Project kick-off: cordless robotic pool cleaner

Our customer supplies accessories to a large maker of above-ground pools. That contract is reopened each year on returns and complaints, and leaks top the list. They need a battery robot that vacuums the pool floor unattended. Volume is 30,000 a year.

What it must do:
- Clean the floor of the largest pool in the range, 7.3 m across, on one 80-minute charge. Floors are flat, with falls of up to 5 degrees. It must turn back at the wall and not retrace one lane for ever.
- Hold 1.5 litres of leaves and sand, catch grains down to 0.2 mm, and keep the dirt in when it is lifted.
- Carry the registered rating: 7.4 V, 29 W, IPX8 to 3 m. Each unit's sealing must be provable before it ships.
- Weigh no more than 4 kg dry and fit a 400 x 400 x 230 mm bay in the pool's carton.
- Be lifted out by one hand while still full of water, and drain within a minute.
- Open, empty and close without tools, by wet hands, with no wiring in the way.
- Live in chlorinated or salted water up to 32 °C, and in the sun beside the pool.

It must take the customer's existing 8.4 V, 1.5 A charger. The plug enters a keyed recess of 49 x 19 mm and meets two round pins, 4.5 mm across, 28.4 mm apart, standing 5.5 mm proud of the recess floor. The pins must go dead once the plug is pulled.

The works moulds plastics and rubber, presses and bends sheet, turns, mills, and assembles electronics. Regular suppliers cover castings, extrusions, forgings, wire parts, die cutting, blow moulding, springs, motors, cells and cable sets.

**Design reasoning**

**Heavy enough to sink, light enough to lift**

The 4 kg limit settles the layout first. If the whole body were sealed, a drum 340 mm across and 130 mm high would displace about 12 litres and need 12 kg to sink. So the body floods, and only a small core stays dry. Its box is about 132 x 114 x 73 mm, or 1.1 litres.

The robot adds up to about 3.45 kg and displaces an estimated 2.8 litres, so it stands on the floor with about 6.4 N. Two stainless bars of 30 x 96 x 16 mm provide this: 0.73 kg, or 6.3 N under water. Without them it would hover. They sit at x = -112 and +89 mm, since 366 g each at a net -23 mm balances the 203 g battery at +41.5 mm.

Trapped air matters as much, since 0.65 litre would float it. Stacks in the screen and the deck, and two slots in the dome, let the air out.

**Moving without a driven wheel**

Geared wheels would need more sealed shafts, and 6.4 N at a friction of 0.4 grips with only 2.6 N. The pump already throws water out, so I aim that water level and let it push. At about 70 litres a minute through a 26 x 16.5 mm throat, the jet leaves at 2.7 m/s: 1.17 kg/s x 2.7 m/s is about 3 N. A fall of 5 degrees takes 6.4 x sin 5° = 0.6 N of it.

To reverse, one pump could feed a diverter, but that puts an actuator in the water. I use two pumps that run in turn, with opposed outlets, and carry 170 g of idle motor. A hanging flap in each duct is opened by its jet and shut by suction when the other pump runs. It is 27.6 mm wide, so that it shuts against the throat's sides as well as its sill; one that fitted between them would leave 0.4 mm at each side for sand.

The jet is 168 mm up and tips the robot with 3 x 0.168 = 0.5 N m. The weight holds it down about the nose rollers with 6.4 x 0.142 = 0.9 N m.

**Changing lanes**

Two free wheels of 105 mm stand near the middle, with two rollers under the nose. A third roller under the tail sits 1 mm higher and trails its pivot by 15 mm. Going forward it runs clear. Going backward the jet tips the tail onto it, and it swings 10 degrees to a stop. The path then bends to (121 + 15) / tan 10° = 0.77 m radius, so the return lane differs. An accelerometer notices the wall.

**Pump, motor and heat**

The rating gives 7.4 V x 3.8 A = 28 W for the motor. It delivers 38 mN m at 4,800 rpm, or 19 W. The water needs 6,500 Pa x 1.17 l/s = 7.6 W, so a 40% efficient impeller is enough. The current limit allows 80 mN m before a blocked pump is cut off.

The impeller is a 40 mm propeller in glass-filled PP, straight on the shaft, with just over 0.8 mm at its tips. Its axial load, 6,500 Pa on a 40 mm disc, is 8 N, which the motor's ball bearings take.

Both motors hang from one 2 mm aluminium plate against the core's lid. It passes their 9 W of loss to the pumped water. At an estimated 1.5 K/W the plate runs 14 K above the pool.

**Keeping the core dry**

At 3 m, 0.3 bar presses on the lid's free span of 126 x 108 mm with 408 N. Ribs stiffen it, but its stress, and its sag at the shaft seals, must still be worked out. The pressure helps to close the joint. A 3 mm silicone cord in a 2.3 mm groove is squeezed by 23%. Box and lid are PC-ABS, 3 mm thick. The plate's screws end in blind bosses, so none pierces the wet wall. Each shaft has a bought double-lip seal. The closed core is leak-tested with air by itself, before it joins the robot.

**Catching dirt and keeping it**

A bag would have to be fished out and turned, so the base itself is the tray, under a flat screen that lifts out. The tray holds about 2.1 litres round the core. The mesh has 0.15 mm openings and spans about 240 cm² between the frame's bars, so water comes up to it at 0.05 m/s. Discs of the same cloth, sealed on by heat before assembly, cover three 8 mm drains, one under the core and two under the dome. Bare 3 mm holes would let sand in behind the filter; about a third of the cloth is open, so the wider holes still pass twice as much water.

Two intakes of 110 x 18 mm have lips 9 mm above the floor, and water runs in under them at about 0.4 m/s. Soft scrapers close their inner sides. Flaps shut the intakes by their own weight.

**Lifting and opening**

Full, the robot holds about 5 litres: 8.5 kg, which I take as 85 N. From the rear bow of the handle it hangs about 50 degrees nose down, so the drain valves sit at the front of the tray. Both intake flaps hinge at their rear edges and fall shut in that pose.

Two tongues at the nose and two buckles at the tail join the halves. With the buckles flipped up, the upper half tips 10 degrees about its chin and lifts off. All wiring stays in it.

**Battery, port and cables**

29 W for 1.33 h is about 38.5 Wh, which cells of 2.6 Ah would hold only when new. So the bought pack has four 18650 cells of 3.5 Ah, two in series and two in parallel: 7 Ah, or 52 Wh. The charger's 1.5 A takes 4.7 hours and a slow tail to fill it, so the controller allows 7 hours. Two stainless pins in the chin meet the charger. Transistors block the port both ways. Each second they switch off for 2 ms to see whether the charger is there.

One jacketed cable runs from a potted socket in the lid to the button panel, where the pins' leads join it. With the core lowered and the front band off, this harness comes off by three screws and a plug.

**Made 30,000 times**

Every moulding gets its own steel mould, with 2.5 mm walls as the rule and 0.6 degrees of draft on ribs and bosses. Base, shell, bands, cap, ducts and wheels are ASA, for the sun. Dome and handle are PC. Intake and outlet flaps, rollers, fork and latches are acetal, which runs wet without grease.

The upper shell needs no slide. The base needs them for wheel wells, roller pins and tongue windows. Meshes are die-cut, pins are headed from 316 wire, and the motor plate is blanked in one stroke, so that its holes stay true to each other.

**Order of assembly and service**

1. Motors go on the plate, the plate on the lid, then seals and impellers.
2. Board and battery go in the box. The core is closed and tested.
3. Panel, bands, dome with ducts, and handle go on the upper shell, then the core from below.
4. Rollers, wheels, drains, scrapers, weights and flaps go on the base.
5. The screen drops in, the halves hook together and the latches are pinned on.

For repair, four screws from below release the core. With the cable's grommet drawn down its slot, the core lowers far enough to reach the plug.

**Check against the brief**

- 7.3 m pool: to be tested. At an expected 10 m/min, a 0.11 m mouth sweeps 88 m² in 80 minutes, about twice the 42 m² floor, but lanes overlap.
- 5 degree falls: to be tested; thrust exceeds the slope's pull five times on paper.
- Turning back and changing lane: to be tested.
- 80 minutes: to be tested. 7 Ah / 3.9 A is 108 minutes with a new pack, or 86 at 80% capacity; 5.2 Ah would give just 80, and no reserve for ageing.
- 7.4 V, 29 W: to be tested. 7.4 V x 3.9 A is 28.9 W, but the impeller's load is an estimate; if the measured input is higher, the blades need less pitch.
- IPX8 to 3 m: to be tested.
- Relief of a venting cell: missed. The shaft seals' outward lips must let gas out. They may be too slow, and the box could burst: the lid needs a relief valve, which the model below doesn't have. How fast a 3.5 Ah cell gives off gas, and what pressure the box bears, must be worked out to size it. It is one more joint to seal.
- Provable sealing: met for the core, by the air test; missed for the cable's plug, the potted panel and the pins, which lie outside that test. So each finished upper half needs a second test, under water at 0.3 bar; how a leak will show there must be worked out.
- 1.5 litres: met, about 2.1.
- 0.2 mm grains: met by the mesh, by the cloth over the three drains and by the outlet flaps, which lap about 0.8 mm over the throat's sides; missed at two 3 mm air stacks and the deck's two vents, which bypass the mesh. For the stacks and vents I know no cheap cure, since a wet mesh lets no air through: the buyer is to say whether some sand may slip by there. Missed too at the cable's grommet: its 5 mm bore is loose on the 4.5 mm cable and must be made tighter, and the slot below it, which the screen's lip covers with about 0.4 mm of play, must be closed.
- Dirt kept in: to be tested.
- 4 kg: met, 3.5 kg estimated.
- Carton bay: met, 340 mm long, 334 mm wide and 198 mm high.
- One-hand lift: to be tested. The bow lies far behind its feet, and each rear screw may see about 185 N. The slotted foot at -x relies on tight screws for side load.
- Drain in a minute: to be tested; I estimate half that.
- Opening without tools or wiring: met. Wet hands on the latches, which let go at about 10 N: to be tested.
- 32 °C water: to be tested; about 46 °C at the plate.
- Chlorine, salt and sun: to be tested, on 316, ASA, PC, PC-ABS, PP, acetal, the cloth and the rubbers.
- Charger fit: met in size, with a 49 x 19 mm recess and 4.5 mm pins, 28.4 mm apart and 5.5 mm proud. The brief doesn't give the key's shape, so I must check mine against the customer's plug. Pins dead: to be tested; the controller should shut them off within about a second.
- 30,000 a year: not shown yet. With one mould for each moulding, the rollers' must yield 90,000 a year; cycle and assembly times are to be worked out.

The button is the only stop switch, and it is under water while the robot works. That stays open: I have to ask the buyer whether it needs a stop from the poolside.

The relief valve, the grommet and its slot, the lid's sums, the check of the port's key and the buyer's answers hold up the model's release, the underwater test the first delivery.

design.py (build123d, millimetres) builds the pieces and their assembly, and ends with product, the parts list, where each made piece names the folder of its shop programs. Its other words: bodies: what moves as one, the first standing still; joins: how the copies of a body hold; joints: a tree, each at 0 in the pose drawn; after: joints that move first; holds_by: the pair that keeps a setting, or hand, or load; stops: copies that meet at the end of a range; followers: pushed along until they touch; rolls: how it runs on the floor; cables: drawn only; order: each copy with the way it comes from, and how far; show: about six seconds of the product at work; comes_out: pulls right out; along: threaded on before the wire is fixed; bends: pressed aside as the other moves; in_place: wound, tied or threaded where it sits; limbs: a latch, tab or flap that bends as part of its piece; yearly: how many are made in a year; spec: the ratings, loads, sizes and flows of such a product; turn: leaves its place by turning; drives: what moves each axis. Part 1 of 3:

FILE: design.py
"""Cordless pool-floor cleaner: two jet pumps, a flat screen and a debris tray on free wheels. The nose points to -y."""

import functools
import math

from build123d import *


# ---- mouldings in general
WALL, RIB_T = 2.5, 1.2
DRAFT = 0.6  # degrees, on ribs, bosses and tubes
LEAN = math.tan(math.radians(DRAFT))
PLAY = 0.3
CORNER_R = 1.2  # where two walls meet in an inside corner
ROOT_R = 0.6  # at the root of a rib or a hub, where more would sink the skin
GATE_SINK = 0.6  # a flat or a notch so deep leaves room for the stub of a gate
PILOT_D, CLEAR_D, BOSS_D = 2.35, 3.2, 6.4  # for 2.9 mm thread-forming screws
PC_PILOT_D, PC_SMALL_PILOT_D = 2.6, 1.9  # for 2.9 and 2.2 mm screws in polycarbonate, which cracks round a tighter pilot
WASHER_D, WASHER_T = 9, 0.8  # ISO 7093 M3
LOCK_WASHER = (3.1, 6.2, 0.8)  # DIN 127 B M3

# ---- skin, as (radius, height)
SEAM_Z, BAND_Z = 79.5, 98  # lower and upper edge of the band
FLOOR_Z, RIM_Z = 14, SEAM_Z - PLAY
BOWL = [(125, FLOOR_Z), (137, 16), (145, 20.3), (150.5, 25), (158, 35), (162.2, 45), (165.3, 55), (167.2, 65), (168.3, RIM_Z)]
SHELL = [(169.3, BAND_Z), (167.6, 105), (163, 113.5), (156.2, 121.7), (147, 129.2), (137.5, 134.3), (128.5, 137.6)]
STEPS = [(125, 140.2), (117.8, 140.7), (114.5, 142.7), (107, 143.1), (104, 145)]
DECK_R, DECK_Z = 91.6, 144  # the seat of the dome
DECK_RIBS, DECK_RIB_Z = (0, 62, 90, 118), 123  # under the deck
SKIRT_ROOT_R = 0.8  # a larger one would sink the skin over it
BAND = [(167.6, 55), (168.9, SEAM_Z), (169.7, BAND_Z)]
CHIN = [(0, 56.5), (10, 57.7), (22, 62.5), (36, 70), (48, 75), (64, 78.4), (86, SEAM_Z)]  # (x, z) of the band's lower edge
BAND_INNER_R, BAND_FLANGE_R, BAND_SCREW_R = 166, 161, 154
LATCH_ANGLES = (150, 210)  # degrees from the nose
LATCH_LUGS = tuple(a + beside for a in LATCH_ANGLES for beside in (-8, 8))
FRONT_LUGS, REAR_LUGS = (-64, -22, 22, 64), (122, *LATCH_LUGS, 238)

# ---- two tongues at the nose and two latches at the tail hold the halves together
TIP_AT, TIP_OPEN = (0, -165.5, 55.5), 10  # the upper half tips about the point of its chin; after so many degrees it lifts off
TONGUE_X, TONGUE_W, TONGUE_T, TONGUE_ARC, TONGUE_END_R = 38, 10, 3.5, 30.5, 161.5  # TONGUE_ARC: the radius of its top about the chin's point
TAB_W, TAB_TOP, TAB_R = 18, 91, (163.3, 165.4)  # the base's wall runs up behind the band and takes the tongue in a window
LATCH_R, LATCH_Z, KNUCKLE_R, KNUCKLE_W, EAR_HOLE_D, LATCH_OPEN = 174, 93, 4, 12.4, 3.95, 96  # its pin
LATCH_W, LATCH_T, LATCH_L, HOOK_DROP, HOOK_REACH = 28, 3, 58, 42, 3  # HOOK_DROP: from the pin down to the catch
SNAP_W, SNAP_T, SNAP_R, SNAP_AT, TOOTH_AT = 11, 1.6, 1, (-9.8, -47), (-8.15, -45.85)  # middles of the snap's bead and of the catch's tooth, from the pin
CATCH_RIBS, CATCH_T = (-10.5, -3.5, 3.5, 10.5), 1.8

# ---- wheels and rollers
AXLE_Y, WHEEL_R, WHEEL_W, WHEEL_X = 8, 52.5, 27, 138.5  # WHEEL_X: the inner side
RIM_R, RIM_H, LIP_R, FACE_H = 49.5, 24, 45, 20  # the wheel's rim runs on inside the tyre
RIM = [(RIM_R, 0), (RIM_R - 0.4, RIM_H), (RIM_R - 1.9, RIM_H), (RIM_R - 2.1, FACE_H)]
TREAD_GROOVES, SIDE_RING_R, WHEEL_POCKETS, POCKET_R, POCKET_DEPTH, POCKET_START = 24, 48, 6, 22.5, 4, 10
ARCH_W, ARCH_TOP, ARCH_R = 116, 108, 48
HUB_X, HUB_D = 145, 13  # end of the bearing boss
WHEEL_PIN_D, WHEEL_PIN_L, WHEEL_PIN_X, WHEEL_PIN_LEAD, WHEEL_PIN_KNURL = 8, 26, 130, 0.6, 10  # WHEEL_PIN_X: its inner end
CLIP, CLIP_X = (7, 14, 0.9), 132.4  # DIN 6799 7: groove, outside, thickness
ROLLER_R, ROLLER_W, ROLLER_X, ROLLER_Y = 18, 10.5, 12.7, -142
ROLLER_GAP, FIN_T, GROOVE_W, SLOT_TOP = 11.5, 3.8, 5.5, 38
FIN_TOP = [(ROLLER_Y - 15, SLOT_TOP), (ROLLER_Y + 5, SLOT_TOP - 12), (ROLLER_Y + 19, FLOOR_Z + 2)]  # (y, z) inside the bowl
ROLLER_PIN_D, ROLLER_PIN_L, ROLLER_PIN_LEAD, ROLLER_PIN_KNURL = 4, 20, 0.4, 4
SKID, SKID_R, SKID_ANGLE = (15, 2), 138.5, 27.5  # a rib under each side of the nose
CASTOR_Y, CASTOR_TRAIL, CASTOR_LIFT, CASTOR_SWING = 129, 15, 1, 10  # the steering roller under the tail
CROWN_Z, STEM_D, STEM_TOP, STOP_ARM, STOP_D = 42, 6.2, 72, 14, 3
COLLAR_D, CEILING_Z = 9, 43  # the fork bears on the base by this collar alone

# ---- debris tray and screen
TUB_L, TUB_W, TUB_R, TUB_Z = 269.4, 237.4, 101.7, 80  # centre line and top of the tray's wall
SCREEN_T, MESH_T, SCREEN_RIBS = 2.5, 0.3, (0, 36, 90, 144)
BLEEDS, BLEED_D, BLEED_H = [(-100, 0), (100, 0)], 3, 14  # a wet mesh lets no air through
BLEED_SLOT = (8, 4)  # in the mesh: the mould's pins stand further apart by the frame's shrinkage
WELL_OUT = 7.1  # middle of the wall round the core, from the core's inside; the core has room to tip in it
INTAKE_L, INTAKE_W, INTAKE_Y, INTAKE_Z, MOUTH_Z = 110, 18, 88, 32, 9
FLAP_T, FLAP_BACK, FLAP_Z, FLAP_PIN_D, FLAP_OPEN = 2, 14, 33.5, 3, 70
FLAP_YS = (FLAP_BACK - INTAKE_Y, FLAP_BACK + INTAKE_Y)  # both hinge behind their intakes, so both fall shut when the robot hangs nose down
FLAP_TAIL, FLAP_TAIL_X = 7, 44
KEEPER_X, KEEPER_BACK, KEEPER_Z = 62.5, 4.5, 35.4
KEEPERS = [(x, y + KEEPER_BACK) for y in FLAP_YS for x in (-KEEPER_X, KEEPER_X)]
SCRAPER_L, SCRAPER_Y, SCRAPER_FINGERS, SCRAPER_PEGS, PEG_D = 116, 73, 12, (-52.5, -17.5, 17.5, 52.5), 4
GUSSETS, DRAINS, DRAIN_D = (36, 144), ((140, 42), (140, 138), (126, 168)), 4  # degrees from the nose, and (radius, degrees), on both sides
GUSSET_Z = RIM_Z - 6
WELL_DRAIN = (0, -51)
GAUZE = (12, 8)  # cloth over the plain drains of well and dome: its diameter, and the hole's
VALVES, VALVE_D, VALVE_SEAT_D, VALVE_HUB_D, VALVE_SPOKE = [(-86, -70), (86, -70)], 28, 34, 10, 2.4  # the tray's drain valves, at its low end when it hangs
VALVE_MESH, VALVE_FLAP, VALVE_SPIGOT = (31, 7), (33, 1), (5.6, 0.85)  # diameter and hole; diameter and thickness; diameter and height
DRAIN_GATE_X = VALVE_SEAT_D / 2 - 0.2 - GATE_SINK
WEIGHT, WEIGHT_Z, WEIGHT_HOLES = (30, 96, 16), 26, (-30, 30)
WEIGHT_X = (-112, 89)  # off centre, to balance the battery
WEIGHT_SCREWS = [(x, y) for x in WEIGHT_X for y in WEIGHT_HOLES]

# ---- dome, cap, ducts and handle
DOME = [(82.7, 169), (79.8, 176), (75, 181.5), (67, 186), (56, 189.6), (35, 192.5), (0, 193.5)]
DOME_FOOT_R, DOME_FLANGE_Z = 84.2, 146.5
DOME_GATE_X = PLAY + GATE_SINK - DECK_R
FLUTES, FLUTE_PITCH, FLUTE_R, FLUTE_DEPTH, FLUTE_BEND = 14, 9.7, 21, 1.1, 25  # on each side
CROWN = [(87, 180.6), (83, 184), (73, 190.3), (65.5, 193), (50, 195.6), (30, 197.4), (0, 198.4)]  # the surface of the cap
CAP = [(22, -84), (22.5, -72), (23.6, -61), (28.4, -46.5), (35, -34), (42.5, -21), (47.5, -10), (49, 0)]  # a quarter of its outline
CAP_R, CAP_T, CAP_CORNER, CAP_BORDER, CAP_SCREW_Y, CAP_SEAT_Z = 81.5, 2, 3, 6.5, 42, 184
SPINE_R, SPINE_FLARE = (86.2, 84.2), 8  # front of the raised middle of the dome, at its foot and top; its blend into the flange
TOWERS, TOWER_Z = [(x, y) for x in (-45, 45) for y in (-48, 48)], 170
VENT_X, VENT_D, DOME_DRAIN_X, GATE_STACK_D = 45, 5, 33, 9  # stacks on the deck
DOME_VENT, DOME_VENT_AT, DOME_VENT_TURN = (18, 5.5, 1.5), (35.9, 34.4), 61  # slots that reach under the rear of the cap
CAP_GATE_W = 5  # of the notch beside the cap's gate
OUTLET_W, OUTLET_Z, OUTLET_TOP, OUTLET_R = 43, 157, 179, (84.6, 83.4)  # the rear outlet is like the front one
THROAT_W, JET_FLAP_Y, JET_FLAP_Z, JET_FLAP_T, JET_FLAP_PIN_D, JET_FLAP_OPEN = 26, 58.5, 177.5, 1.2, 2.4, 80
JET_ROOM_W = THROAT_W + 2.4  # the flap's room is wider than the throat, so that it shuts against the throat's sides too
HANDLE_INNER = [(127, -125), (121, -100), (114.5, -74), (110.5, -43), (107, -5), (102.5, 33), (92.5, 61), (76, 86), (55, 106), (29, 119.5), (0, 124)]
HANDLE_OUTER = [(176, -125), (164, -75), (151, -44), (141.5, -24), (134.5, -2), (128.5, 24), (121.5, 49), (109, 78), (90.5, 104), (67, 125.5), (36, 143.5), (0, 151)]
HANDLE_TOP = [(-130, 170, 70), (-90, 191, 95), (-45, 205, 112), (0, 206.5, 128), (50, 202, 147), (100, 192.5, 167.5), (135, 189.5, 182), (175, 189.5, 188)]  # y, height in the middle, height at x = 160
HANDLE_FOOT_R, HANDLE_T, HANDLE_DEPTH = 157, 4, 11.5
HANDLE_TOE_Z = 121.7  # each foot ends in a land, not in a feather edge
HANDLE_SCREWS, HANDLE_SEAT_Z = [(s * x, y) for s in (-1, 1) for x, y in ((126, -80), (141, -48))], 116
HANDLE_BOSS_D, HANDLE_CUP_D, HANDLE_LEAD = 8.4, 13, 2  # the bosses that carry the robot; the outside of their sockets, and the chamfer that clears their round roots
HANDLE_SOCKET_D, HANDLE_HOLE_D, HANDLE_SLOT = HANDLE_BOSS_D + 2 * PLAY, 3.4, 2  # round sockets place the foot at +x; those at -x are so much longer, for the scatter of two mouldings
HANDLE_ROUND, HANDLE_SLOTTED = HANDLE_SCREWS[2:], HANDLE_SCREWS[:2]

# ---- button, window and charging port
BUTTON_Y, BUTTON_SIZE, BUTTON_Z, BUTTON_TILT, BUTTON_STROKE = -143.5, (19.5, 15), 132.4, 27, 1.6  # BUTTON_Z: the middle of its face
BUTTON_RELIEF = 0.6  # its rim ends so far over its tabs, and stays clear when it is pressed askew
WINDOW_AT, WINDOW_TILT, WINDOW_SIZE, WINDOW_R = (0, -158.3, 119.3), 50, (45, 13.5), 5.8
WINDOW_GATE_X = GATE_SINK - WINDOW_SIZE[0] / 2
PANEL_SIZE, PANEL_Y, PANEL_Z, PANEL_TOP, PANEL_WALL = (44, 26), -140.5, 94, 118, 2  # the housing under the button
PANEL_EAR_X, PANEL_SCREW_X, PANEL_HOLE_D, PANEL_BOARD_Z, BOARD_T = 27, 15, 2.4, 107.4, 1.6
BOOT_TOP, BOOT_CEILING = 116.8, 4.65  # top of the pad under the stem; height of its underside over the board, 0.35 clear of the switch
PORT_SIZE, PORT_Z, PORT_KEY, PORT_FLOOR_Y, PORT_BACK_Y, PORT_WALL = (49, 19), 80.5, (12, -2), -159.5, -146, 2.2
CONTACT_X, CONTACT_D, CONTACT_TIP_Y, CONTACT_SEAT_Y = 14.2, 4.5, -165, -153
BARREL_D, BARREL_BORE, BARREL_END = 2.8, (1.3, 3.5), 6  # the contact's crimp barrel, for a 0.5 mm2 lead
POD_D, POD_WALL, POD_END, RESIN_END, WEB_Z = 14, 1.7, 13, 12, 6  # the contacts' carrier, measured from their seats
CARRIER_FACE = PORT_FLOOR_Y + PORT_WALL - CONTACT_SEAT_Y
GROMMET_X, GROMMET_Z, CABLE_D, WIRE_D = -30, 93, 4.5, 1.8

# ---- sealed core and pumps
CORE_L, CORE_W, CORE_R, CORE_WALL = 126, 108, 9, 3  # inside, at the top
CORE_CORNER_R = CORE_WALL / 2
CORE_Z, LID_Z, FLANGE_T, FLANGE_W, EAR_D = 24, 94, 4.3, 8, 9
MESH_SIZE, MESH_HOLE = (TUB_L - 8, TUB_W - 8, TUB_R - 4), (CORE_L + 24, CORE_W + 24, CORE_R + 12)
LID_TOP, CORE_FLOOR = LID_Z + CORE_WALL, CORE_Z + CORE_WALL
SEAL_D, SEAL_OUT, SEAL_GROOVE, SEAL_GROOVE_R = 3, 4, (4, 2.3), 0.5
LID_SCREWS = [(x, s * y) for s in (-1, 1) for x, y in ((-67.5, 58.5), (0, 64.5), (67.5, 58.5))] + [(-73.5, 0), (73.5, 0)]
CORE_POSTS = [(x, y) for x in (-73.5, 73.5) for y in (-25, 25)]
PUMP_Y, SHROUD_D, SHROUD_Z = 29, 41.6, 112
IMPELLER_D, IMPELLER_Z, IMPELLER_H = 40, 111, 17  # about 70 litres a minute at 0.065 bar, and 3 N of thrust
BLADES, BLADE_PITCH, BLADE_SPAN, BLADE_Z = 3, 21, 95, 5
BLADE_T, BLADE_TIP_T, BLADE_EDGE_T = 2, 1.2, 0.9
IMPELLER_FLAT = 5.6  # the length of bore that fits the shaft's flat
MOTOR_D, MOTOR_L, MOTOR_Z, MOTOR_PILOT, MOTOR_SCREW_X = 35.8, 50, 92, (13, 4.5), 12.5  # size 540 can: M3 holes 25 apart
PLATE_PILOT_D, LID_PILOT_D = MOTOR_PILOT[0] + 0.1, MOTOR_PILOT[0] + 0.2  # the plate spaces the motors by their pilots, which then enter the lid together
TERMINAL_X, TERMINAL_L, SHAFT_D, SHAFT_FLAT, SHAFT_THREAD = 10, 5, 3.175, 2.7, 6
LIP_SEAL, LIP_SEAL_Z = (12.7, 4.76), 99
LID_RIB_X, LID_RIB_Y, PRESSER_L = 26, 13, 22
PLATE, PLATE_R, PLATE_WINDOW_D, PLATE_SLOT_W = (CORE_L - 6, CORE_W - 6, LID_Z - MOTOR_Z), 6, 23, 3.2
PLATE_SCREWS = [(s * x, y) for s in (-1, 1) for x, y in ((LID_RIB_X, -44), (LID_RIB_X, 0), (LID_RIB_X, 44), (53, 0))]
MOTOR_SCREWS = [(x, y) for y in (-PUMP_Y, PUMP_Y) for x in (-MOTOR_SCREW_X, MOTOR_SCREW_X)]
BULKHEAD_AT, BULKHEAD_D, BULKHEAD_H, BULKHEAD_FLANGE, BULKHEAD_SEAL_T, BULKHEAD_NUT = (-42, -34), 13, 12, (19, 3), 1, (16, 3)  # M13 x 1; its height over the lid
ELBOW_Z, ELBOW_D, ELBOW_ARM, COUPLING = 22, 12, 24, (18, 4, 15)  # the cable's plug, over the lid; its nut's diameter, lower and upper end
BATTERY, BATTERY_X, BATTERY_Z, CRADLE_Y, PAD = (37, 68, 37), 41.5, 36, 20, (30, 56, 4)  # four 18650 cells
PARTITION_T, PARTITION_Z = 2, 62  # between battery and motors
BOARD, BOARD_X, BOARD_Z = (39, 96), -40.5, 35
BOARD_HOLES = [(x, y) for x in (-13, 13) for y in (-43, 43)]
SOCKETS = {"J1": (13, 0, 0), "J2": (13, -16, 0), "J3": (13, 16, 180), "J4": (-14, -27, 0)}  # x, y, turn: battery, front pump, rear pump, front cable
POWER_PITCH, SIGNAL_PITCH, PLUG_H = 3.96, 2.5, 15  # the pitches of JST VH and XH headers
POLES = {"J1": (3, POWER_PITCH), "J2": (2, POWER_PITCH), "J3": (2, POWER_PITCH), "J4": (6, SIGNAL_PITCH)}
PIN_SIDE, CRIMP_SIDE = {POWER_PITCH: 1.14, SIGNAL_PITCH: 0.64}, {POWER_PITCH: 2.6, SIGNAL_PITCH: 1.6}

UP = (Align.CENTER, Align.CENTER, Align.MIN)


# ---------------------------------------------------------------- shapes that several pieces share
def outline(*runs, tangents=None):
    """A closed face: a tuple is a corner, a list is a spline, which may be given its tangents at both ends; straight lines join them."""
    edges, ends = [], [(run[0], run[-1]) if isinstance(run, list) else (run, run) for run in runs]
    for run, (_, a), (b, _) in zip(runs, ends, ends[1:] + ends[:1]):
        if isinstance(run, list):
            edges.append(Edge.make_spline([Vector(p) for p in run], tangents))
        if math.dist(a, b) > 1e-6:
            edges.append(Edge.make_line(a, b))
    return Face(Wire(edges))


def inset(points, by):
    """The curve moved to its left."""
    moved = []
    for k, (x, y) in enumerate(points):
        way = (Vector(points[min(k + 1, len(points) - 1)]) - Vector(points[max(k - 1, 0)])).normalized()
        moved.append((x - by * way.Y, y + by * way.X))
    return moved


def lowered(points, by):
    return [(r, z - by) for r, z in points]


def turned(*runs, tangents=None):
    """A body of revolution from its half section (radius, height)."""
    return Solid.revolve(Plane.XZ * outline(*runs, tangents=tangents), 360, Axis.Z).rotate(Axis.Z, 90)


def inside_corners(part, edges):
    """Those of the edges at which two faces of the part meet in a hollow corner."""
    normals, corners = {edge: [] for edge in edges}, []
    for face in part.faces():
        for edge in [e for e in face.edges() if e in normals]:
            normals[edge].append(face.normal_at(edge @ 0.5))
            if normals[edge][0].cross(normals[edge][-1]).dot(edge % 0.5) > 0.7:
                corners.append(edge)
    return corners


def post(d, tip, root, at=(0, 0)):
    """A drafted round post, d across at its tip."""
    wide = d / 2 + abs(root - tip) * LEAN
    return Pos(*at) * turned((0, tip), (d / 2, tip), (wide, root), (0, root))


def bore(d, mouth, end, at=(0, 0), lead=0.4, lean=0.0):
    """A hole with a lead-in at its mouth; it narrows inward if it leans."""
    way = math.copysign(1, end - mouth)
    return Pos(*at) * turned((0, mouth - way * 0.1), (d / 2 + lead + 0.1, mouth - way * 0.1), (d / 2, mouth + way * lead), (d / 2 - lean * abs(end - mouth), end), (0, end))


pilot = functools.partial(bore, PILOT_D, lean=LEAN)  # for a thread-forming screw
pc_pilot = functools.partial(bore, PC_PILOT_D, lean=LEAN)


def block(size, tip, root, at=(0, 0), r=0, lean=LEAN):
    """A drafted block or rib, of that size at its tip."""
    grow = abs(root - tip) * lean
    with BuildPart() as part:
        for z, g in ((tip, 0), (root, grow)):
            with BuildSketch(Plane.XY.offset(z)), Locations(at):
                RectangleRounded(size[0] + 2 * g, size[1] + 2 * g, r + g) if r else Rectangle(size[0] + 2 * g, size[1] + 2 * g)
        loft(ruled=True)
    return part.part


def oblong(d, stretch, tip, root, at):
    """A drafted post that is so much longer along x than across."""
    with BuildPart() as part:
        for z, across in ((tip, d), (root, d + 2 * abs(root - tip) * LEAN)):
            with BuildSketch(Plane.XY.offset(z)), Locations(at):
                SlotCenterToCenter(stretch, across)
        loft(ruled=True)
    return part.part


def rounded(length, width, r, *levels):
    """A rounded rectangle lofted through levels (height, how far it is grown)."""
    with BuildPart() as part:
        for z, grow in levels:
            with BuildSketch(Plane.XY.offset(z)):
                RectangleRounded(length + 2 * grow, width + 2 * grow, r + grow)
        loft(ruled=True)
    return part.part


tub = functools.partial(rounded, TUB_L, TUB_W, TUB_R)
core = functools.partial(rounded, CORE_L, CORE_W, CORE_R)


def around(r, degrees):
    """A place at that angle from the nose."""
    return r * math.sin(math.radians(degrees)), -r * math.cos(math.radians(degrees))


def spoke(inner, outer, tip, root, degrees):
    """A radial rib at that angle from the nose."""
    return Rot(0, 0, degrees) * block((RIB_T, outer - inner), tip, root, (0, -(inner + outer) / 2))


def mirrored(half):
    """The whole of a curve that ends on the middle line."""
    return half + [(-x, y) for x, y in half[-2::-1]]


@functools.cache
def bowl(depth=0.0):
    """The base as a solid, or the room that lies so deep under its skin."""
    side = inset(BOWL, depth)
    side[0], side[-1] = (BOWL[0][0], FLOOR_Z + depth), (side[-1][0], RIM_Z + bool(depth) * 2)
    return turned((0, side[0][1]), side, (0, side[-1][1]), tangents=[(1, 0), (0.01, 1)] if depth else None)


@functools.cache
def shell(depth=0.0):
    """The upper shell as a solid, or the room that lies so deep under its skin."""
    side = inset(SHELL, depth)
    side[0] = (side[0][0] + 0.1 * depth, BAND_Z - bool(depth))
    steps = [(r - 0.3 * depth, z - depth) for r, z in STEPS]
    seat = [(DECK_R + 3 * depth, steps[-1][1]), (DECK_R + depth, DECK_Z - depth), (0, DECK_Z - depth)]
    with BuildPart() as part:
        with BuildSketch(Plane.XZ) as section:
            add(outline((0, side[0][1]), side, *steps, *seat))
            fillet([v for v in section.vertices() if STEPS[-1][0] - 2 < v.X < SHELL[-1][0] - 0.1], 5)  # the outermost step's foot is sharp on the skin only
        revolve(axis=Axis.Z)
    return part.part.rotate(Axis.Z, 90)


def arch(grow=0.0):
    """The room of the wheel on the +x side."""
    with BuildPart() as part:
        for x, g in ((115, grow - 0.5), (200, grow + 0.5)):
            with BuildSketch(Plane.YZ.offset(x)) as section:
                with Locations((AXLE_Y, ARCH_TOP + g)):
                    Trapezoid(ARCH_W + 2 * g + 2, ARCH_TOP + 20, 89.3, align=(Align.CENTER, Align.MAX))
                fillet(section.vertices().group_by(Axis.Y)[-1], ARCH_R + g)
        loft(ruled=True)
    return part.part


def arches(grow=0.0):
    return [arch(grow), arch(grow).mirror(Plane.YZ)]


def over_chin(drop=0.0):
    """All that lies over the lower edge of the front band."""
    edge = mirrored(lowered(CHIN[::-1], drop))
    face = Plane.XZ * outline((190, 110), (190, edge[0][1]), edge, (-190, edge[0][1]), (-190, 110))
    return Solid.extrude(face, (0, -200, 0))


def chin_notch(drop=0.0):
    """The base's wall gives way to the chin."""
    return over_chin(PLAY + drop) & block((152, 70), 50, 100, (0, -170))


def window_plane():
    return Plane(WINDOW_AT, x_dir=(1, 0, 0), z_dir=(0, -math.sin(math.radians(WINDOW_TILT)), math.cos(math.radians(WINDOW_TILT))))


def window_plug(grow=0.0):
    """The window's opening, which narrows inward; in the window's own frame."""
    return rounded(*WINDOW_SIZE, WINDOW_R, (-5, grow - 0.3), (2, grow + 0.1))


def button_prism(grow, low, high, lean=0.0):
    """The button's oval, from one height to another."""
    with BuildPart() as part:
        for z, g in ((low, grow), (high, grow + lean * (high - low))):
            with BuildSketch(Plane.XY.offset(z)), Locations((0, BUTTON_Y)):
                Ellipse(BUTTON_SIZE[0] / 2 + g, BUTTON_SIZE[1] / 2 + g)
        loft(ruled=True)
    return part.part


# ---------------------------------------------------------------- base
def roller_slots():
    """(x, width) of the two roller slots and of the three grooves beside their fins."""
    fins = ROLLER_X + ROLLER_GAP / 2 + FIN_T
    middle = 2 * (ROLLER_X - ROLLER_GAP / 2 - FIN_T)
    return [(0, middle)] + [(s * x, w) for s in (-1, 1) for x, w in ((ROLLER_X, ROLLER_GAP), (fins + GROOVE_W / 2, GROOVE_W))]


def roller_slot(x, width, grow=0.0):
    """One slot under the nose, as wide as given at the height of the pin."""
    narrow = 2 * (SLOT_TOP - ROLLER_R) * LEAN
    return block((width - narrow + 2 * grow, 50 + 2 * grow), SLOT_TOP + grow, 0, (x, ROLLER_Y - 5.5))


def wheel_bore():
    """A wheel's bearing, along its axle."""
    return bore(WHEEL_PIN_D + 0.4, HUB_X, TUB_L / 2 - 2, lean=0.8 * LEAN)


def castor_well(grow=0.0):
    return block((29 + 2 * grow, 60), CEILING_Z + grow, 0, (0, TUB_W / 2 + 32.8 - grow))


def chimney(side, grow=0.0, top=INTAKE_Z + 1):
    """The passage of an intake."""
    return block((INTAKE_L + 2 * grow, INTAKE_W + 2 * grow), top, MOUTH_Z - 1, (0, side * INTAKE_Y), 3 + grow)


def flap_place(y):
    """An intake flap's pivot; the flap lies toward the nose."""
    return Location((0, y, FLAP_Z), (0, 0, 180))


def flap_stop(x):
    """A rib on an intake's wall, about the flap's pivot; the tail of the open flap lies flat on its slope."""
    swept = Location((x, 0, 0), (FLAP_OPEN, 0, 0)) * Pos(0, 0, -FLAP_T / 2) * Box(10, 40, 10, align=UP)
    return block((2, 6.4), -3, FLOOR_Z + 1 - FLAP_Z, (x, 0.8)) - swept


def tongue_arc(x, width, thickness, grow=0.0):
    """A strip behind the band that curves about the chin's point: a tongue."""
    with BuildPart() as strip:
        with BuildSketch(Plane.YZ.offset(x)), Locations(TIP_AT[1:]):
            Circle(TONGUE_ARC)
            Circle(TONGUE_ARC - thickness, mode=Mode.SUBTRACT)
        extrude(amount=width, both=True)
        with BuildSketch(Plane.XZ.offset(-TIP_AT[1])), Locations((x, TIP_AT[2] + TONGUE_ARC)):
            Rectangle(width + 2 * grow, 30)
        extrude(amount=-12, taper=1, mode=Mode.INTERSECT)
    return strip.part


def tab_window(x):
    return tongue_arc(x, TONGUE_W, TONGUE_T + 1.5, 0.5)


def nose_tab(x):
    """The wall steps in and runs up behind the band; two ribs stiffen it."""
    inner, outer = TAB_R
    with BuildPart() as tab:
        add(turned((inner - 0.4, 50), (outer + 0.3, 50), (outer, TAB_TOP - 1.5), (outer - 0.8, TAB_TOP), (inner, TAB_TOP)))
        add(block((TAB_W, 30), TAB_TOP, 50, (x, -160)), mode=Mode.INTERSECT)
        for rib in (x - TAB_W / 2 + 1.5, x + TAB_W / 2 - 1.5):
            add(block((RIB_T, 30), TAB_TOP - 2, 36, (rib, -160)) & turned((inner - 6, 36), (outer - 1, 36), (outer - 1, TAB_TOP), (inner - 1.5, TAB_TOP)))
    return tab.part & (bowl(WALL / 2) + block((400, 400), TAB_TOP + 1, RIM_Z))


def latch_place(degrees):
    """A latch's pin: x runs along it, and y points outward."""
    return Location((*around(LATCH_R, degrees), LATCH_Z), (0, 0, degrees + 180))


def latch_catch():
    """Ribs on the bowl, about the latch's pin: the hook goes under their ends, and the snap behind their teeth."""
    top, (y, z) = RIM_Z - LATCH_Z, TOOTH_AT
    with BuildPart() as ribs:
        with BuildSketch(Plane.YZ):
            Polygon((0.55, top), (-16, top), (-16, z + 1.2), (y - SNAP_R, z + 1.2), (y - SNAP_R, z), (y + SNAP_R, z), (-HOOK_REACH - 1, -HOOK_DROP), (-0.8, -HOOK_DROP), (0.2, 1 - HOOK_DROP), align=None)
            with Locations(TOOTH_AT):
                Circle(SNAP_R)
        extrude(amount=LATCH_W, both=True)
    return [ribs.part & block((CATCH_T, 60), z - SNAP_R, top, (x, 0)) for x in CATCH_RIBS]


def valve_ports(low, high):
    """The four openings of a drain valve."""
    with BuildPart() as ports:
        with BuildSketch(Plane.XY.offset(low)):
            Circle(VALVE_D / 2)
            Circle(VALVE_HUB_D / 2, mode=Mode.SUBTRACT)
            for turn in (0, 90):
                Rectangle(VALVE_D + 2, VALVE_SPOKE, rotation=turn, mode=Mode.SUBTRACT)
        extrude(amount=high - low)
    return ports.part


def stop_slot(arm, d, start, turn):
    """The curved slot that a stop pin runs in."""
    with BuildSketch() as slot:
        SlotArc(Edge.make_circle(arm, start_angle=start, end_angle=start + turn), d)
    return slot.sketch


@functools.cache
def make_base():
    inner_floor = FLOOR_Z + WALL
    with BuildPart() as walls:  # that stand in the bowl
        add(tub((FLOOR_Z + 1, 1.5), (TUB_Z, 0.85)))
        add(tub((FLOOR_Z, -1.51), (TUB_Z, -0.85)), mode=Mode.SUBTRACT)
        for wheel_room, wall in zip(arches(), arches(WALL)):  # side walls of the wheel wells
            add((wall - wheel_room - tub((0, 0), (120, 0))) & block((400, 400), RIM_Z - 1, 0))
        add(castor_well(WALL))
        add(core((FLOOR_Z + 1, WELL_OUT + 1.5), (TUB_Z, WELL_OUT + 0.85)) - core((FLOOR_Z, WELL_OUT - 1.51), (TUB_Z, WELL_OUT - 0.85)))  # the well parts the core from the dirt
        add([chimney(side, 2, INTAKE_Z) for side in (-1, 1)])
        add(bowl(WALL / 2), mode=Mode.INTERSECT)
    with BuildPart() as inside:  # ribs and bosses
        add([post(VALVE_SEAT_D + 3, inner_floor + 3, FLOOR_Z + 1, at) - post(VALVE_SEAT_D, FLOOR_Z, inner_floor + 3, at) for at in VALVES])
        for y in FLAP_YS:  # stops of the flap, cradles of its pivot, and bosses of its keepers
            add([flap_place(y) * flap_stop(x) for x in (-FLAP_TAIL_X, FLAP_TAIL_X)])
            add([block((2.6, 11), KEEPER_Z, FLOOR_Z + 1, (s * (KEEPER_X - 3), y + 0.5)) for s in (-1, 1)])
        add([post(BOSS_D, KEEPER_Z, FLOOR_Z + 1, at) for at in KEEPERS])
        for at in WEIGHT_SCREWS:
            add([post(8, WEIGHT_Z, FLOOR_Z + 1, at), block((WEIGHT[0] - 4, 1.6), WEIGHT_Z, FLOOR_Z + 1, at)])
        add(bowl(WALL / 2), mode=Mode.INTERSECT)
    with BuildPart() as base:
        add(bowl())
        add(bowl(WALL), mode=Mode.SUBTRACT)
        add(chin_notch(), mode=Mode.SUBTRACT)  # notch for the band's chin
        add([room - tub((0, 0), (120, 0)) for room in arches()], mode=Mode.SUBTRACT)
        add(walls.part)
        wheel_well = arch(WALL / 2) - tub((0, 0), (120, 0))  # here only the upright corners are rounded
        roots = [(e, e @ 0.5) for e in inside_corners(base.part, base.edges())]
        fillet([e for e, at in roots if at.Z < RIM_Z - 2 and (at.Z > 2 * FLOOR_Z or not wheel_well.is_inside((abs(at.X), at.Y, at.Z)))], CORNER_R)
        gusset = spoke(130, 170, GUSSET_Z, FLOOR_Z, 0) & bowl(WALL / 2)
        add([gusset.rotate(Axis.Z, s * a) - tub((0, 0), (120, 0)) for s in (-1, 1) for a in GUSSETS])
        fillet([e for e in base.edges(Select.NEW) if e.center().Z < GUSSET_Z - 1], ROOT_R)
        add(inside.part)
        # what the tongues and the latches hold on to
        add([nose_tab(x) for x in (-TONGUE_X, TONGUE_X)])
        add([tab_window(x) for x in (-TONGUE_X, TONGUE_X)], mode=Mode.SUBTRACT)
        catch = Compound([latch_place(0) * rib for rib in latch_catch()]) - bowl(WALL / 2)
        add([rib.rotate(Axis.Z, a) for a in LATCH_ANGLES for rib in catch.solids()])
        # four fins carry the rollers
        with BuildSketch(Plane.YZ) as fin:
            with BuildLine():
                Polyline((ROLLER_Y - 5.8, ROLLER_R - 3), (FIN_TOP[0][0], SLOT_TOP - 2), *FIN_TOP, (FIN_TOP[-1][0], FLOOR_Z + 0.5), (ROLLER_Y + 3, ROLLER_R - 6))
                RadiusArc((ROLLER_Y + 3, ROLLER_R - 6), (ROLLER_Y - 5.8, ROLLER_R - 3), 6.7)
            make_face()
        extrude(amount=roller_slots()[-1][0], both=True)
        add([roller_slot(*slot) for slot in roller_slots()], mode=Mode.SUBTRACT)
        with Locations((0, ROLLER_Y, ROLLER_R)):
            Cylinder(ROLLER_PIN_D / 2 - 0.02, 120, rotation=(0, 90, 0), mode=Mode.SUBTRACT)
        add([Rot(0, 0, s * SKID_ANGLE) * block(SKID, FLOOR_Z, FLOOR_Z + 4, (0, -SKID_R)) for s in (-1, 1)])
        # bearings of the wheels
        axles = [Location((0, AXLE_Y, WHEEL_R), (0, turn, 0)) for turn in (90, -90)]
        add([axle * post(HUB_D, HUB_X, TUB_L / 2) for axle in axles])
        fillet(base.edges(Select.NEW), CORNER_R)
        add([axle * wheel_bore() for axle in axles], mode=Mode.SUBTRACT)
        # seat of the steering roller
        add(post(STEM_D + 4.2, STEM_TOP - PLAY, CEILING_Z + 1, (0, CASTOR_Y)))
        fillet(base.edges(Select.NEW), CORNER_R)
        add(castor_well(), mode=Mode.SUBTRACT)
        fillet(inside_corners(base.part, base.edges(Select.LAST)), CORNER_R)
        add(post(STEM_D + PLAY, STEM_TOP, CEILING_Z - 1, (0, CASTOR_Y)), mode=Mode.SUBTRACT)
        with BuildSketch(Plane.XY.offset(CEILING_Z - 1)), Locations((0, CASTOR_Y)):
            add(stop_slot(STOP_ARM, STOP_D + 0.2, 90 - CASTOR_SWING + 0.5, 2 * CASTOR_SWING - 1))
        extrude(amount=WALL + 2, mode=Mode.SUBTRACT)
        # the sprue sits on a dimple in the middle of the floor
        add(turned((0, MOUTH_Z), (4, MOUTH_Z), (10, FLOOR_Z + 1), (0, FLOOR_Z + 1)))
        fillet(base.edges(Select.NEW), CORNER_R)
        add(turned((0, MOUTH_Z + WALL), (3, MOUTH_Z + WALL), (9, inner_floor + 1), (0, inner_floor + 1)), mode=Mode.SUBTRACT)
        # openings in the floor
        add([post(DRAIN_D, FLOOR_Z + 12, FLOOR_Z - 1, around(r, s * a)) for s in (-1, 1) for r, a in DRAINS], mode=Mode.SUBTRACT)
        add(post(GAUZE[1], inner_floor + 1, FLOOR_Z - 1, WELL_DRAIN), mode=Mode.SUBTRACT)
        for at in VALVES:  # the spigot keeps the screw from crushing the flap
            add(post(VALVE_SPIGOT[0], FLOOR_Z - VALVE_SPIGOT[1], FLOOR_Z + 1, at))
            add([Pos(*at) * valve_ports(FLOOR_Z - 1, inner_floor + 1), post(CLEAR_D, inner_floor + 1, FLOOR_Z - 2, at)], mode=Mode.SUBTRACT)
        with BuildSketch(Plane.YZ), Locations(*[(y, FLAP_Z + 2) for y in FLAP_YS]):
            SlotCenterToCenter(4, FLAP_PIN_D + PLAY, rotation=90)
        extrude(amount=KEEPER_X + 5, both=True, mode=Mode.SUBTRACT)
        add([pilot(KEEPER_Z, inner_floor, at, 0.2) for at in KEEPERS], mode=Mode.SUBTRACT)
        for side in (-1, 1):  # a lip brings each intake down to the dirt; the scraper closes its fourth side
            lip = block((INTAKE_L + 4.4, INTAKE_W + 4.4), MOUTH_Z, FLOOR_Z + 1, (0, side * INTAKE_Y), 5.2)
            add(lip & block((2 * INTAKE_L, INTAKE_W), MOUTH_Z, FLOOR_Z + 1, (0, side * (INTAKE_Y + 3.5))))
            fillet(base.edges(Select.NEW), CORNER_R)
            add(chimney(side), mode=Mode.SUBTRACT)
            add([bore(PEG_D, FLOOR_Z, inner_floor + 1, (x, side * SCRAPER_Y)) for x in SCRAPER_PEGS], mode=Mode.SUBTRACT)
        add([pilot(WEIGHT_Z, inner_floor - 0.5, at) for at in WEIGHT_SCREWS], mode=Mode.SUBTRACT)
    return base.part


def window_outline(grow):
    return outline((-9 - grow, -3 - grow), (9 + grow, -8 - grow), (9 + grow, 8 + grow), (-9 - grow, 3 + grow))


def wheel_pockets(grow=0.0):
    """The windows that are sunk into the wheel's face, or the wall round them."""
    sunk = 1 if grow else 0
    with BuildPart() as pockets:
        with BuildSketch(Plane.XY.offset(FACE_H - sunk)), PolarLocations(POCKET_R, WHEEL_POCKETS, start_angle=POCKET_START):
            add(window_outline(grow))
        extrude(amount=POCKET_DEPTH + 1.1 * grow - sunk, dir=(0, 0, -1), taper=15)
    return pockets.part


def make_wheel():
    """Along z from its inner side."""
    back, hub_end = FACE_H - WALL, HUB_X + PLAY - WHEEL_X
    with BuildPart() as wheel:
        with BuildSketch(Plane.XZ) as section:
            Polygon((0, back), (RIM_R - WALL, back), (RIM_R - WALL + 0.3, 0), *RIM, (0, FACE_H), align=None)
            fillet(section.vertices().sort_by_distance((RIM_R - WALL, back))[0], CORNER_R)
            fillet(section.vertices().sort_by_distance(RIM[-1])[0], CORNER_R)
        revolve(axis=Axis.Z)
        add(post(HUB_D - 0.6, hub_end, back + 1))  # the hub
        fillet(wheel.edges(Select.NEW), ROOT_R)
        add(bore(WHEEL_PIN_D - 0.08, hub_end, WHEEL_PIN_X + WHEEL_PIN_L - WHEEL_X), mode=Mode.SUBTRACT)
        add(wheel_pockets(1.8))
        add([spoke(18, RIM_R - 1.5, 3, back + 1, POCKET_START + (k + 2) * 360 / WHEEL_POCKETS) for k in range(WHEEL_POCKETS)])  # ribs
        add(wheel_pockets(), mode=Mode.SUBTRACT)
        with BuildSketch(Plane.XY.offset(FACE_H)), PolarLocations(POCKET_R, WHEEL_POCKETS, start_angle=POCKET_START):  # each window is open within a ledge
            add(window_outline(-2))
        extrude(amount=-2 * POCKET_DEPTH, mode=Mode.SUBTRACT)
    return wheel.part


def make_tyre():
    with BuildPart() as tyre:
        with BuildSketch(Plane.XZ) as section:
            Polygon((WHEEL_R - 0.25, 0), (WHEEL_R, WHEEL_W - 6), (WHEEL_R - 0.3, WHEEL_W), (LIP_R + 0.5, WHEEL_W), (LIP_R, FACE_H), *RIM[::-1], align=None)
            fillet(section.vertices().group_by(Axis.Y)[-1].sort_by(Axis.X)[-1], 2.5)
            fillet(section.vertices().sort_by_distance(RIM[-1])[0], CORNER_R)
            with Locations((SIDE_RING_R, WHEEL_W)):  # a fine ring runs round the side wall
                Circle(0.6, mode=Mode.SUBTRACT)
            fillet(section.vertices().group_by(Axis.Y)[-1].sort_by(Axis.X)[0], 1)
        revolve(axis=Axis.Z)
        with BuildSketch(), PolarLocations(WHEEL_R, TREAD_GROOVES, start_angle=180 / TREAD_GROOVES):  # the tread
            Rectangle(2, 2)
        extrude(amount=WHEEL_W - 7, taper=DRAFT, mode=Mode.SUBTRACT)
    return tyre.part


def make_wheel_pin():
    """A stub axle from its inner end: knurled into the wheel, it runs in the base, and a clip in its groove keeps it there."""
    with BuildPart() as pin:
        Cylinder(WHEEL_PIN_D / 2, WHEEL_PIN_L, align=UP)
        chamfer(pin.edges().filter_by(GeomType.CIRCLE), WHEEL_PIN_LEAD)
        add(Pos(0, 0, CLIP_X - WHEEL_PIN_X) * make_ring(CLIP[0], WHEEL_PIN_D + 1, CLIP[2] + 0.04), mode=Mode.SUBTRACT)
    return pin.part


def make_roller():
    half = ROLLER_W / 2
    with BuildPart() as roller:
        with BuildSketch(Plane.XZ):
            with BuildLine():
                Polyline((ROLLER_R - 2.6, half - 0.4), (ROLLER_R - 3.3, half - 0.4), (ROLLER_R - 3.5, 1), (4.6, 1), (4.2, half), (2.15, half), (2.15, 0), (ROLLER_R, 0))
                TangentArc((ROLLER_R, 0), (ROLLER_R - 2.6, half - 0.4), tangent=(0, 1))
            make_face()
            mirror(about=Plane.XZ)
        revolve(axis=Axis.Z)
    return roller.part


def make_roller_pin():
    """Goes in with its plain end; a knurl at the other bites into the plastic."""
    with BuildPart() as pin:
        Cylinder(ROLLER_PIN_D / 2, ROLLER_PIN_L, align=UP)
        chamfer(pin.edges().filter_by(GeomType.CIRCLE), ROLLER_PIN_LEAD)
    return pin.part


def make_castor_fork():
    """Going forward its roller runs clear. Going backward the jet tips the tail down, and it swings to a stop and bends the path to 0.77 m radius.
    Collar and stem rub at an arm of 7.5 mm together, half the trail that turns them."""
    pin_z, half, front, back = ROLLER_R + CASTOR_LIFT, ROLLER_PIN_L / 2 - 0.7, -6, CASTOR_TRAIL + 5.5
    with BuildPart() as fork:
        with BuildSketch(Plane.YZ):
            with BuildLine():
                Polyline((CASTOR_TRAIL - 4.6, pin_z - 3), (front, CROWN_Z - 3), (front - 0.1, CROWN_Z), (back + 0.3, CROWN_Z), (back, pin_z - 1))
                ThreePointArc((back, pin_z - 1), (CASTOR_TRAIL + 1, pin_z - 5.5), (CASTOR_TRAIL - 4.6, pin_z - 3))
            make_face()
        extrude(amount=half + 1, both=True)
        add(block((2 * half - 0.2, 60), 10, CROWN_Z), mode=Mode.INTERSECT)
        add(block((ROLLER_GAP - 0.4, 60), CROWN_Z - 3, 10), mode=Mode.SUBTRACT)
        add([post(COLLAR_D, CEILING_Z, CROWN_Z - 1), post(STEM_D, STEM_TOP, CROWN_Z - 1), post(STOP_D, CEILING_Z + 3, CROWN_Z - 1, (0, STOP_ARM))])
        add([pilot(STEM_TOP, STEM_TOP - 14), post(3, STEM_TOP - 16.5, CROWN_Z - 4)], mode=Mode.SUBTRACT)
        with Locations((0, CASTOR_TRAIL, pin_z)):
            Cylinder(ROLLER_PIN_D / 2 - 0.02, 30, rotation=(0, 90, 0), mode=Mode.SUBTRACT)
    return fork.part


def make_intake_flap():
    """About its pivot, lying toward +y."""
    width = FLAP_BACK + INTAKE_W / 2 + 2.5
    with BuildPart() as flap:
        with BuildSketch(Plane.XY.offset(INTAKE_Z - FLAP_Z)):
            Rectangle(INTAKE_L + 5, width, align=(Align.CENTER, Align.MIN))
            fillet(vertices().group_by(Axis.Y)[-1], 4)
        extrude(amount=FLAP_T + 0.5)
        with Locations(*[(x, -FLAP_TAIL / 2, 0) for x in (-FLAP_TAIL_X, FLAP_TAIL_X)]):  # the tails meet two ribs when the flap is open
            Box(12, FLAP_TAIL, FLAP_T)
        Cylinder(FLAP_PIN_D / 2, 2 * KEEPER_X + 6, rotation=(0, 90, 0))
    return flap.part


def make_scraper():
    """A soft comb that wipes the floor behind the leading intake and gathers dirt under it; it hangs from z = 0 on barbed pegs."""
    with BuildPart() as scraper:
        add(block((SCRAPER_L, 9), -2, 0, r=2))
        add(block((SCRAPER_L - 2, 0.8), -FLOOR_Z, -1, lean=0.015))
        with BuildSketch(Plane.XY.offset(-5)), GridLocations((SCRAPER_L - 2) / SCRAPER_FINGERS, 0, SCRAPER_FINGERS - 1, 1):
            Rectangle(0.8, 5)
        extrude(amount=-FLOOR_Z, taper=-DRAFT, mode=Mode.SUBTRACT)
        for x in SCRAPER_PEGS:
            add(Pos(x, 0) * turned((0, -1), (PEG_D / 2, -1), (PEG_D / 2, WALL), (PEG_D / 2 + 0.5, WALL), (PEG_D / 2 + 0.5, WALL + 0.5), (1.2, WALL + 4), (0, WALL + 4)))
    return scraper.part


def make_weight():
    """With two of these the robot stands under water with 6.4 N: about the rollers that is 0.9 N m, against 0.5 of the jet."""
    with BuildPart() as weight:
        Box(*WEIGHT, align=UP)
        with Locations(*[(0, y, WEIGHT[2]) for y in WEIGHT_HOLES]):
            Hole(1.7)
    return weight.part

def make_screen_frame():
    """Lies with z = 0 on the walls of the tray and of the well; the shell's skirt and the core's bosses hold it down."""
    top = SCREEN_T
    with BuildPart() as frame:
        add(tub((0, 1.8), (top, 1.8)))
        add(tub((-4, -1.8), (-3, -1.2), (1, -1.1), (top + 3, -1.2), (top + 4, -1.8)))  # lips that centre tray and shell
        add(tub((-4, -2.8), (0, -3)), mode=Mode.SUBTRACT)
        add(tub((top, -3), (top + 4, -2.8)), mode=Mode.SUBTRACT)
        with BuildSketch():  # the fields that the mesh spans
            RectangleRounded(TUB_L - 18, TUB_W - 18, TUB_R - 9)
            RectangleRounded(CORE_L + 32, CORE_W + 32, CORE_R + 16, mode=Mode.SUBTRACT)
            for turn in SCREEN_RIBS:
                Rectangle(2 * TUB_L, 6, rotation=turn, mode=Mode.SUBTRACT)
            fillet(vertices().filter_by(lambda v: min(abs(abs(Vector(v).cross(Vector(1, 0).rotate(Axis.Z, t)).Z) - 3) for t in SCREEN_RIBS) < 0.01), 4)
        extrude(amount=SCREEN_T, mode=Mode.SUBTRACT)
        for turn in SCREEN_RIBS:  # a web stiffens each bar
            add((Rot(0, 0, turn) * block((2 * TUB_L, 1.4), top + 6, top - 1) & tub((top - 1, -5), (top + 6, -7))) - core((top - 1, 17), (top + 6, 19)))
        for at in BLEEDS:  # the tray's air leaves by two stacks
            add(post(BLEED_D + 3.3, top + BLEED_H, top - 1, at))
            add(post(BLEED_D, -1, top + BLEED_H + 1, at), mode=Mode.SUBTRACT)
        add(core((-8, WELL_OUT + 2.7), (1, WELL_OUT + 2.9)))  # a collar laps over the well's wall
        add(core((-8, WELL_OUT + 1.8), (-7, WELL_OUT + 1.25), (0, WELL_OUT + 1.1)), mode=Mode.SUBTRACT)
        add(core((0, WELL_OUT - 0.85), (top, WELL_OUT - 0.8)), mode=Mode.SUBTRACT)
    return frame.part


def make_mesh():
    """Polyester cloth with 0.15 mm openings."""
    with BuildPart() as mesh:
        with BuildSketch():
            RectangleRounded(*MESH_SIZE)
            RectangleRounded(*MESH_HOLE, mode=Mode.SUBTRACT)
            with Locations(*BLEEDS):
                SlotOverall(*BLEED_SLOT, mode=Mode.SUBTRACT)
        extrude(amount=MESH_T)
    return mesh.part


def make_drain_screen():
    """Keeps the dirt in the tray while the water runs out; its mesh lies under z = 0."""
    with BuildPart() as frame:
        add(post(VALVE_SEAT_D - 0.4, SCREEN_T, -MESH_T))
        split(bisect_by=Plane.YZ.offset(DRAIN_GATE_X), keep=Keep.BOTTOM)  # a flat for the gate
        add(make_drain_mesh().translate((0, 0, -MESH_T)), mode=Mode.SUBTRACT)
        add(post(BOSS_D, 11, 1))
        add([valve_ports(-1, SCREEN_T + 1), pilot(-MESH_T, 9.7, lead=0.2)], mode=Mode.SUBTRACT)
    return frame.part


def make_drain_mesh():
    """The same cloth as the filter's."""
    with BuildPart() as mesh:
        with BuildSketch():
            Circle(VALVE_MESH[0] / 2)
            Circle(VALVE_MESH[1] / 2, mode=Mode.SUBTRACT)
        extrude(amount=MESH_T)
    return mesh.part


def make_gauze():
    """The same cloth again, over a plain drain: it keeps sand from getting in behind the filter."""
    with BuildPart() as gauze:
        Cylinder(GAUZE[0] / 2, MESH_T, align=UP)
    return gauze.part


def make_drain_flap():
    """A soft disc under the floor. Suction holds it shut; out of the pool the water bends it open, and 5 litres run out of the two in about half a minute."""
    with BuildPart() as flap:
        with BuildSketch():
            Circle(VALVE_FLAP[0] / 2)
            Circle(VALVE_SPIGOT[0] / 2 + 0.1, mode=Mode.SUBTRACT)
        extrude(amount=VALVE_FLAP[1])
    return flap.part


# ---------------------------------------------------------------- upper shell and what it carries
@functools.cache
def make_upper_shell():
    under_deck, skirt_z = DECK_Z - WALL, TUB_Z + SCREEN_T
    lugs = [around(BAND_SCREW_R, a) for a in FRONT_LUGS + REAR_LUGS]
    ears = [(x, BUTTON_Y + 4) for x in (-PANEL_EAR_X, PANEL_EAR_X)]
    guide_z = PANEL_TOP + BUTTON_STROKE + 1.5
    under_skin = shell(WALL / 2) + block((400, 400), BAND_Z, 0)
    with BuildPart() as skirt:  # it closes the clean side of the screen
        add(tub((skirt_z, 0.7), (DECK_Z, 1.3)))
        add(tub((skirt_z - 1, -0.7), (DECK_Z + 1, -1.3)), mode=Mode.SUBTRACT)
        with BuildSketch(Plane.XZ.offset(TUB_W / 2)), Locations((GROMMET_X, GROMMET_Z)):
            Circle(3.9)
            add(outline((-3.9, 0), (-4.1, -12), (4.1, -12), (3.9, 0)))
        extrude(amount=3, both=True, mode=Mode.SUBTRACT)
        add(under_skin, mode=Mode.INTERSECT)
    with BuildPart() as inside:  # all else that hangs from the shell
        add([spoke(54, 140, DECK_RIB_Z, DECK_Z, a + half) & tub((0, 0), (DECK_Z + 1, 0)) for a in DECK_RIBS for half in (0, 180)])
        add([post(8.4, LID_TOP, DECK_Z, at) for at in CORE_POSTS])
        add([post(BOSS_D, BAND_Z, DECK_Z, at) for at in lugs])
        add([spoke(BAND_SCREW_R + 2, 170, BAND_Z + 3, DECK_Z, a) for a in FRONT_LUGS + REAR_LUGS])  # these take a knock on the band
        add([post(BOSS_D, PANEL_TOP, DECK_Z, at) for at in ears])
        add([post(HANDLE_CUP_D, HANDLE_SEAT_Z - WALL, DECK_Z, at) for at in HANDLE_ROUND])
        add([oblong(HANDLE_CUP_D, HANDLE_SLOT, HANDLE_SEAT_Z - WALL, DECK_Z, at) for at in HANDLE_SLOTTED])
        add(button_prism(1.85, guide_z, DECK_Z, LEAN) & block((40, 30), DECK_Z, guide_z - 1, (0, BUTTON_Y + 10), lean=-LEAN))
        add(under_skin, mode=Mode.INTERSECT)
    with BuildPart() as top:
        add(shell())
        add(shell(WALL), mode=Mode.SUBTRACT)
        add(arches(), mode=Mode.SUBTRACT)
        add(skirt.part)
        fillet(top.edges(Select.NEW), SKIRT_ROOT_R)
        add([post(SHROUD_D + 4.6, SHROUD_Z, DECK_Z - 1, (0, y)) for y in (-PUMP_Y, PUMP_Y)])
        fillet(top.edges(Select.NEW), CORNER_R)
        add(inside.part)
        add(window_plane() * window_plug(), mode=Mode.SUBTRACT)
        add(button_prism(PLAY + 0.25, guide_z - 1, DECK_Z, -2 * LEAN), mode=Mode.SUBTRACT)
        # towers for the dome's screws
        add([post(11, TOWER_Z, DECK_Z - 1, at) for at in TOWERS])
        add([post(7, TOWER_Z - WALL, under_deck - 1, at) for at in TOWERS], mode=Mode.SUBTRACT)
        add([bore(CLEAR_D, TOWER_Z, TOWER_Z - 4, at) for at in TOWERS], mode=Mode.SUBTRACT)
        # the sprue sits on a hollow stack between the ducts, so that the shell fills from its middle
        add(post(GATE_STACK_D, TOWER_Z, DECK_Z - 1))
        add(post(GATE_STACK_D - 2 * WALL + 0.4, TOWER_Z - WALL, under_deck - 1), mode=Mode.SUBTRACT)
        # pump shrouds, each with a bell mouth and a seat for its duct
        for y in (-PUMP_Y, PUMP_Y):
            r = SHROUD_D / 2
            add(Pos(0, y) * turned((0, SHROUD_Z - 1), (r + 1.3, SHROUD_Z - 1), (r + 1.3, SHROUD_Z), (r + 0.1, SHROUD_Z + 2),
                                   (r - 0.2, DECK_Z - 1), (r + 2.5, DECK_Z - 1), (r + 2.8, DECK_Z + 1), (0, DECK_Z + 1)), mode=Mode.SUBTRACT)
        # screw holes
        add([post(4.2, LID_TOP + 12, DECK_Z + 1, at) for at in CORE_POSTS], mode=Mode.SUBTRACT)
        add([pilot(LID_TOP, LID_TOP + 13, at) for at in CORE_POSTS], mode=Mode.SUBTRACT)
        add([pilot(BAND_Z, 119, at) for at in lugs], mode=Mode.SUBTRACT)
        add([pilot(PANEL_TOP, 129, at) for at in ears], mode=Mode.SUBTRACT)
        for at in HANDLE_ROUND:
            add([post(HANDLE_SOCKET_D, HANDLE_SEAT_Z, DECK_Z, at), bore(HANDLE_HOLE_D, HANDLE_SEAT_Z - WALL, HANDLE_SEAT_Z + 1, at, 0.2)], mode=Mode.SUBTRACT)
        for at in HANDLE_SLOTTED:
            add([oblong(HANDLE_SOCKET_D, HANDLE_SLOT, HANDLE_SEAT_Z, DECK_Z, at), oblong(HANDLE_HOLE_D, HANDLE_SLOT, HANDLE_SEAT_Z + 1, HANDLE_SEAT_Z - WALL - 1, at)], mode=Mode.SUBTRACT)
        mouths = [e for e in top.edges() if (e @ 0.5).Z > HANDLE_TOE_Z and any(math.dist(at, tuple(e @ 0.5)[:2]) < HANDLE_CUP_D / 2 - 0.5 for at in HANDLE_SCREWS)]
        chamfer(mouths, HANDLE_LEAD)
        # two stacks draw the last air from under the deck, where a plain hole would hold a bubble
        for x in (-VENT_X, VENT_X):
            add(post(VENT_D + 3, TOWER_Z, DECK_Z - 1, (x, 0)))
            add(post(VENT_D, TOWER_Z + 1, under_deck - 1, (x, 0)), mode=Mode.SUBTRACT)
        # drains of the dome, and a vent at the tail
        with Locations((-DOME_DRAIN_X, 0, DECK_Z), (DOME_DRAIN_X, 0, DECK_Z)):
            Cylinder(GAUZE[1] / 2, 12, mode=Mode.SUBTRACT)
        with Locations((0, TUB_W / 2 + 5, DECK_Z - 4)):
            Cylinder(VENT_D / 2, 12, mode=Mode.SUBTRACT)
    return top.part


def band_ring():
    """The band all round: its wall, a flange under the shell, and a lip that centres it there."""
    flange_z = BAND_Z - WALL
    return turned(BAND, (165.9, BAND_Z), (165.3, BAND_Z + 2), (164.1, BAND_Z + 2), (164, BAND_Z),
                  (BAND_FLANGE_R, BAND_Z), (BAND_FLANGE_R, flange_z + 0.4), (BAND_INNER_R - 0.25, flange_z + 0.1), (BAND_INNER_R + 0.25, BAND[0][1]))


def band_lugs(angles):
    with BuildPart() as lugs:
        with BuildSketch(Plane.XY.offset(BAND_Z - WALL)):
            for a in angles:
                with Locations(around(BAND_SCREW_R + 2.5, a)):
                    SlotCenterToCenter(5, 9, rotation=a + 90)
                with Locations(around(BAND_SCREW_R, a)):
                    Circle(CLEAR_D / 2, mode=Mode.SUBTRACT)
        extrude(amount=WALL)
    return lugs.part


def port(grow, near, far, lean):
    """The keyed outline of the charging port, from one y to another."""
    with BuildPart() as part:
        with BuildSketch(Plane.XZ.offset(-near)) as section:
            with Locations((0, PORT_Z)):
                SlotOverall(PORT_SIZE[0] + 2 * grow, PORT_SIZE[1] + 2 * grow)
            with Locations((0, PORT_Z + PORT_KEY[1] - 2)):
                Circle(PORT_KEY[0] - 2 + grow)
            fillet(section.vertices().filter_by(lambda v: v.Y < PORT_Z and abs(v.X) < PORT_KEY[0] and abs(v.X) > 1), 8 - grow)
        extrude(amount=abs(far - near), dir=(0, far - near, 0), taper=lean)
    return part.part


def port_recess():
    return port(0, PORT_FLOOR_Y, -180, -2)


def port_back():
    return port(0, PORT_FLOOR_Y + PORT_WALL, PORT_BACK_Y + 1, -1)


def contact_axis(x):
    """z runs into the robot from the seat of a contact's collar."""
    return Location((x, CONTACT_SEAT_Y, PORT_Z), (-90, 0, 0))


def contact_hole(x):
    return contact_axis(x) * bore(CONTACT_D + PLAY, CARRIER_FACE, -10, lead=0.3)
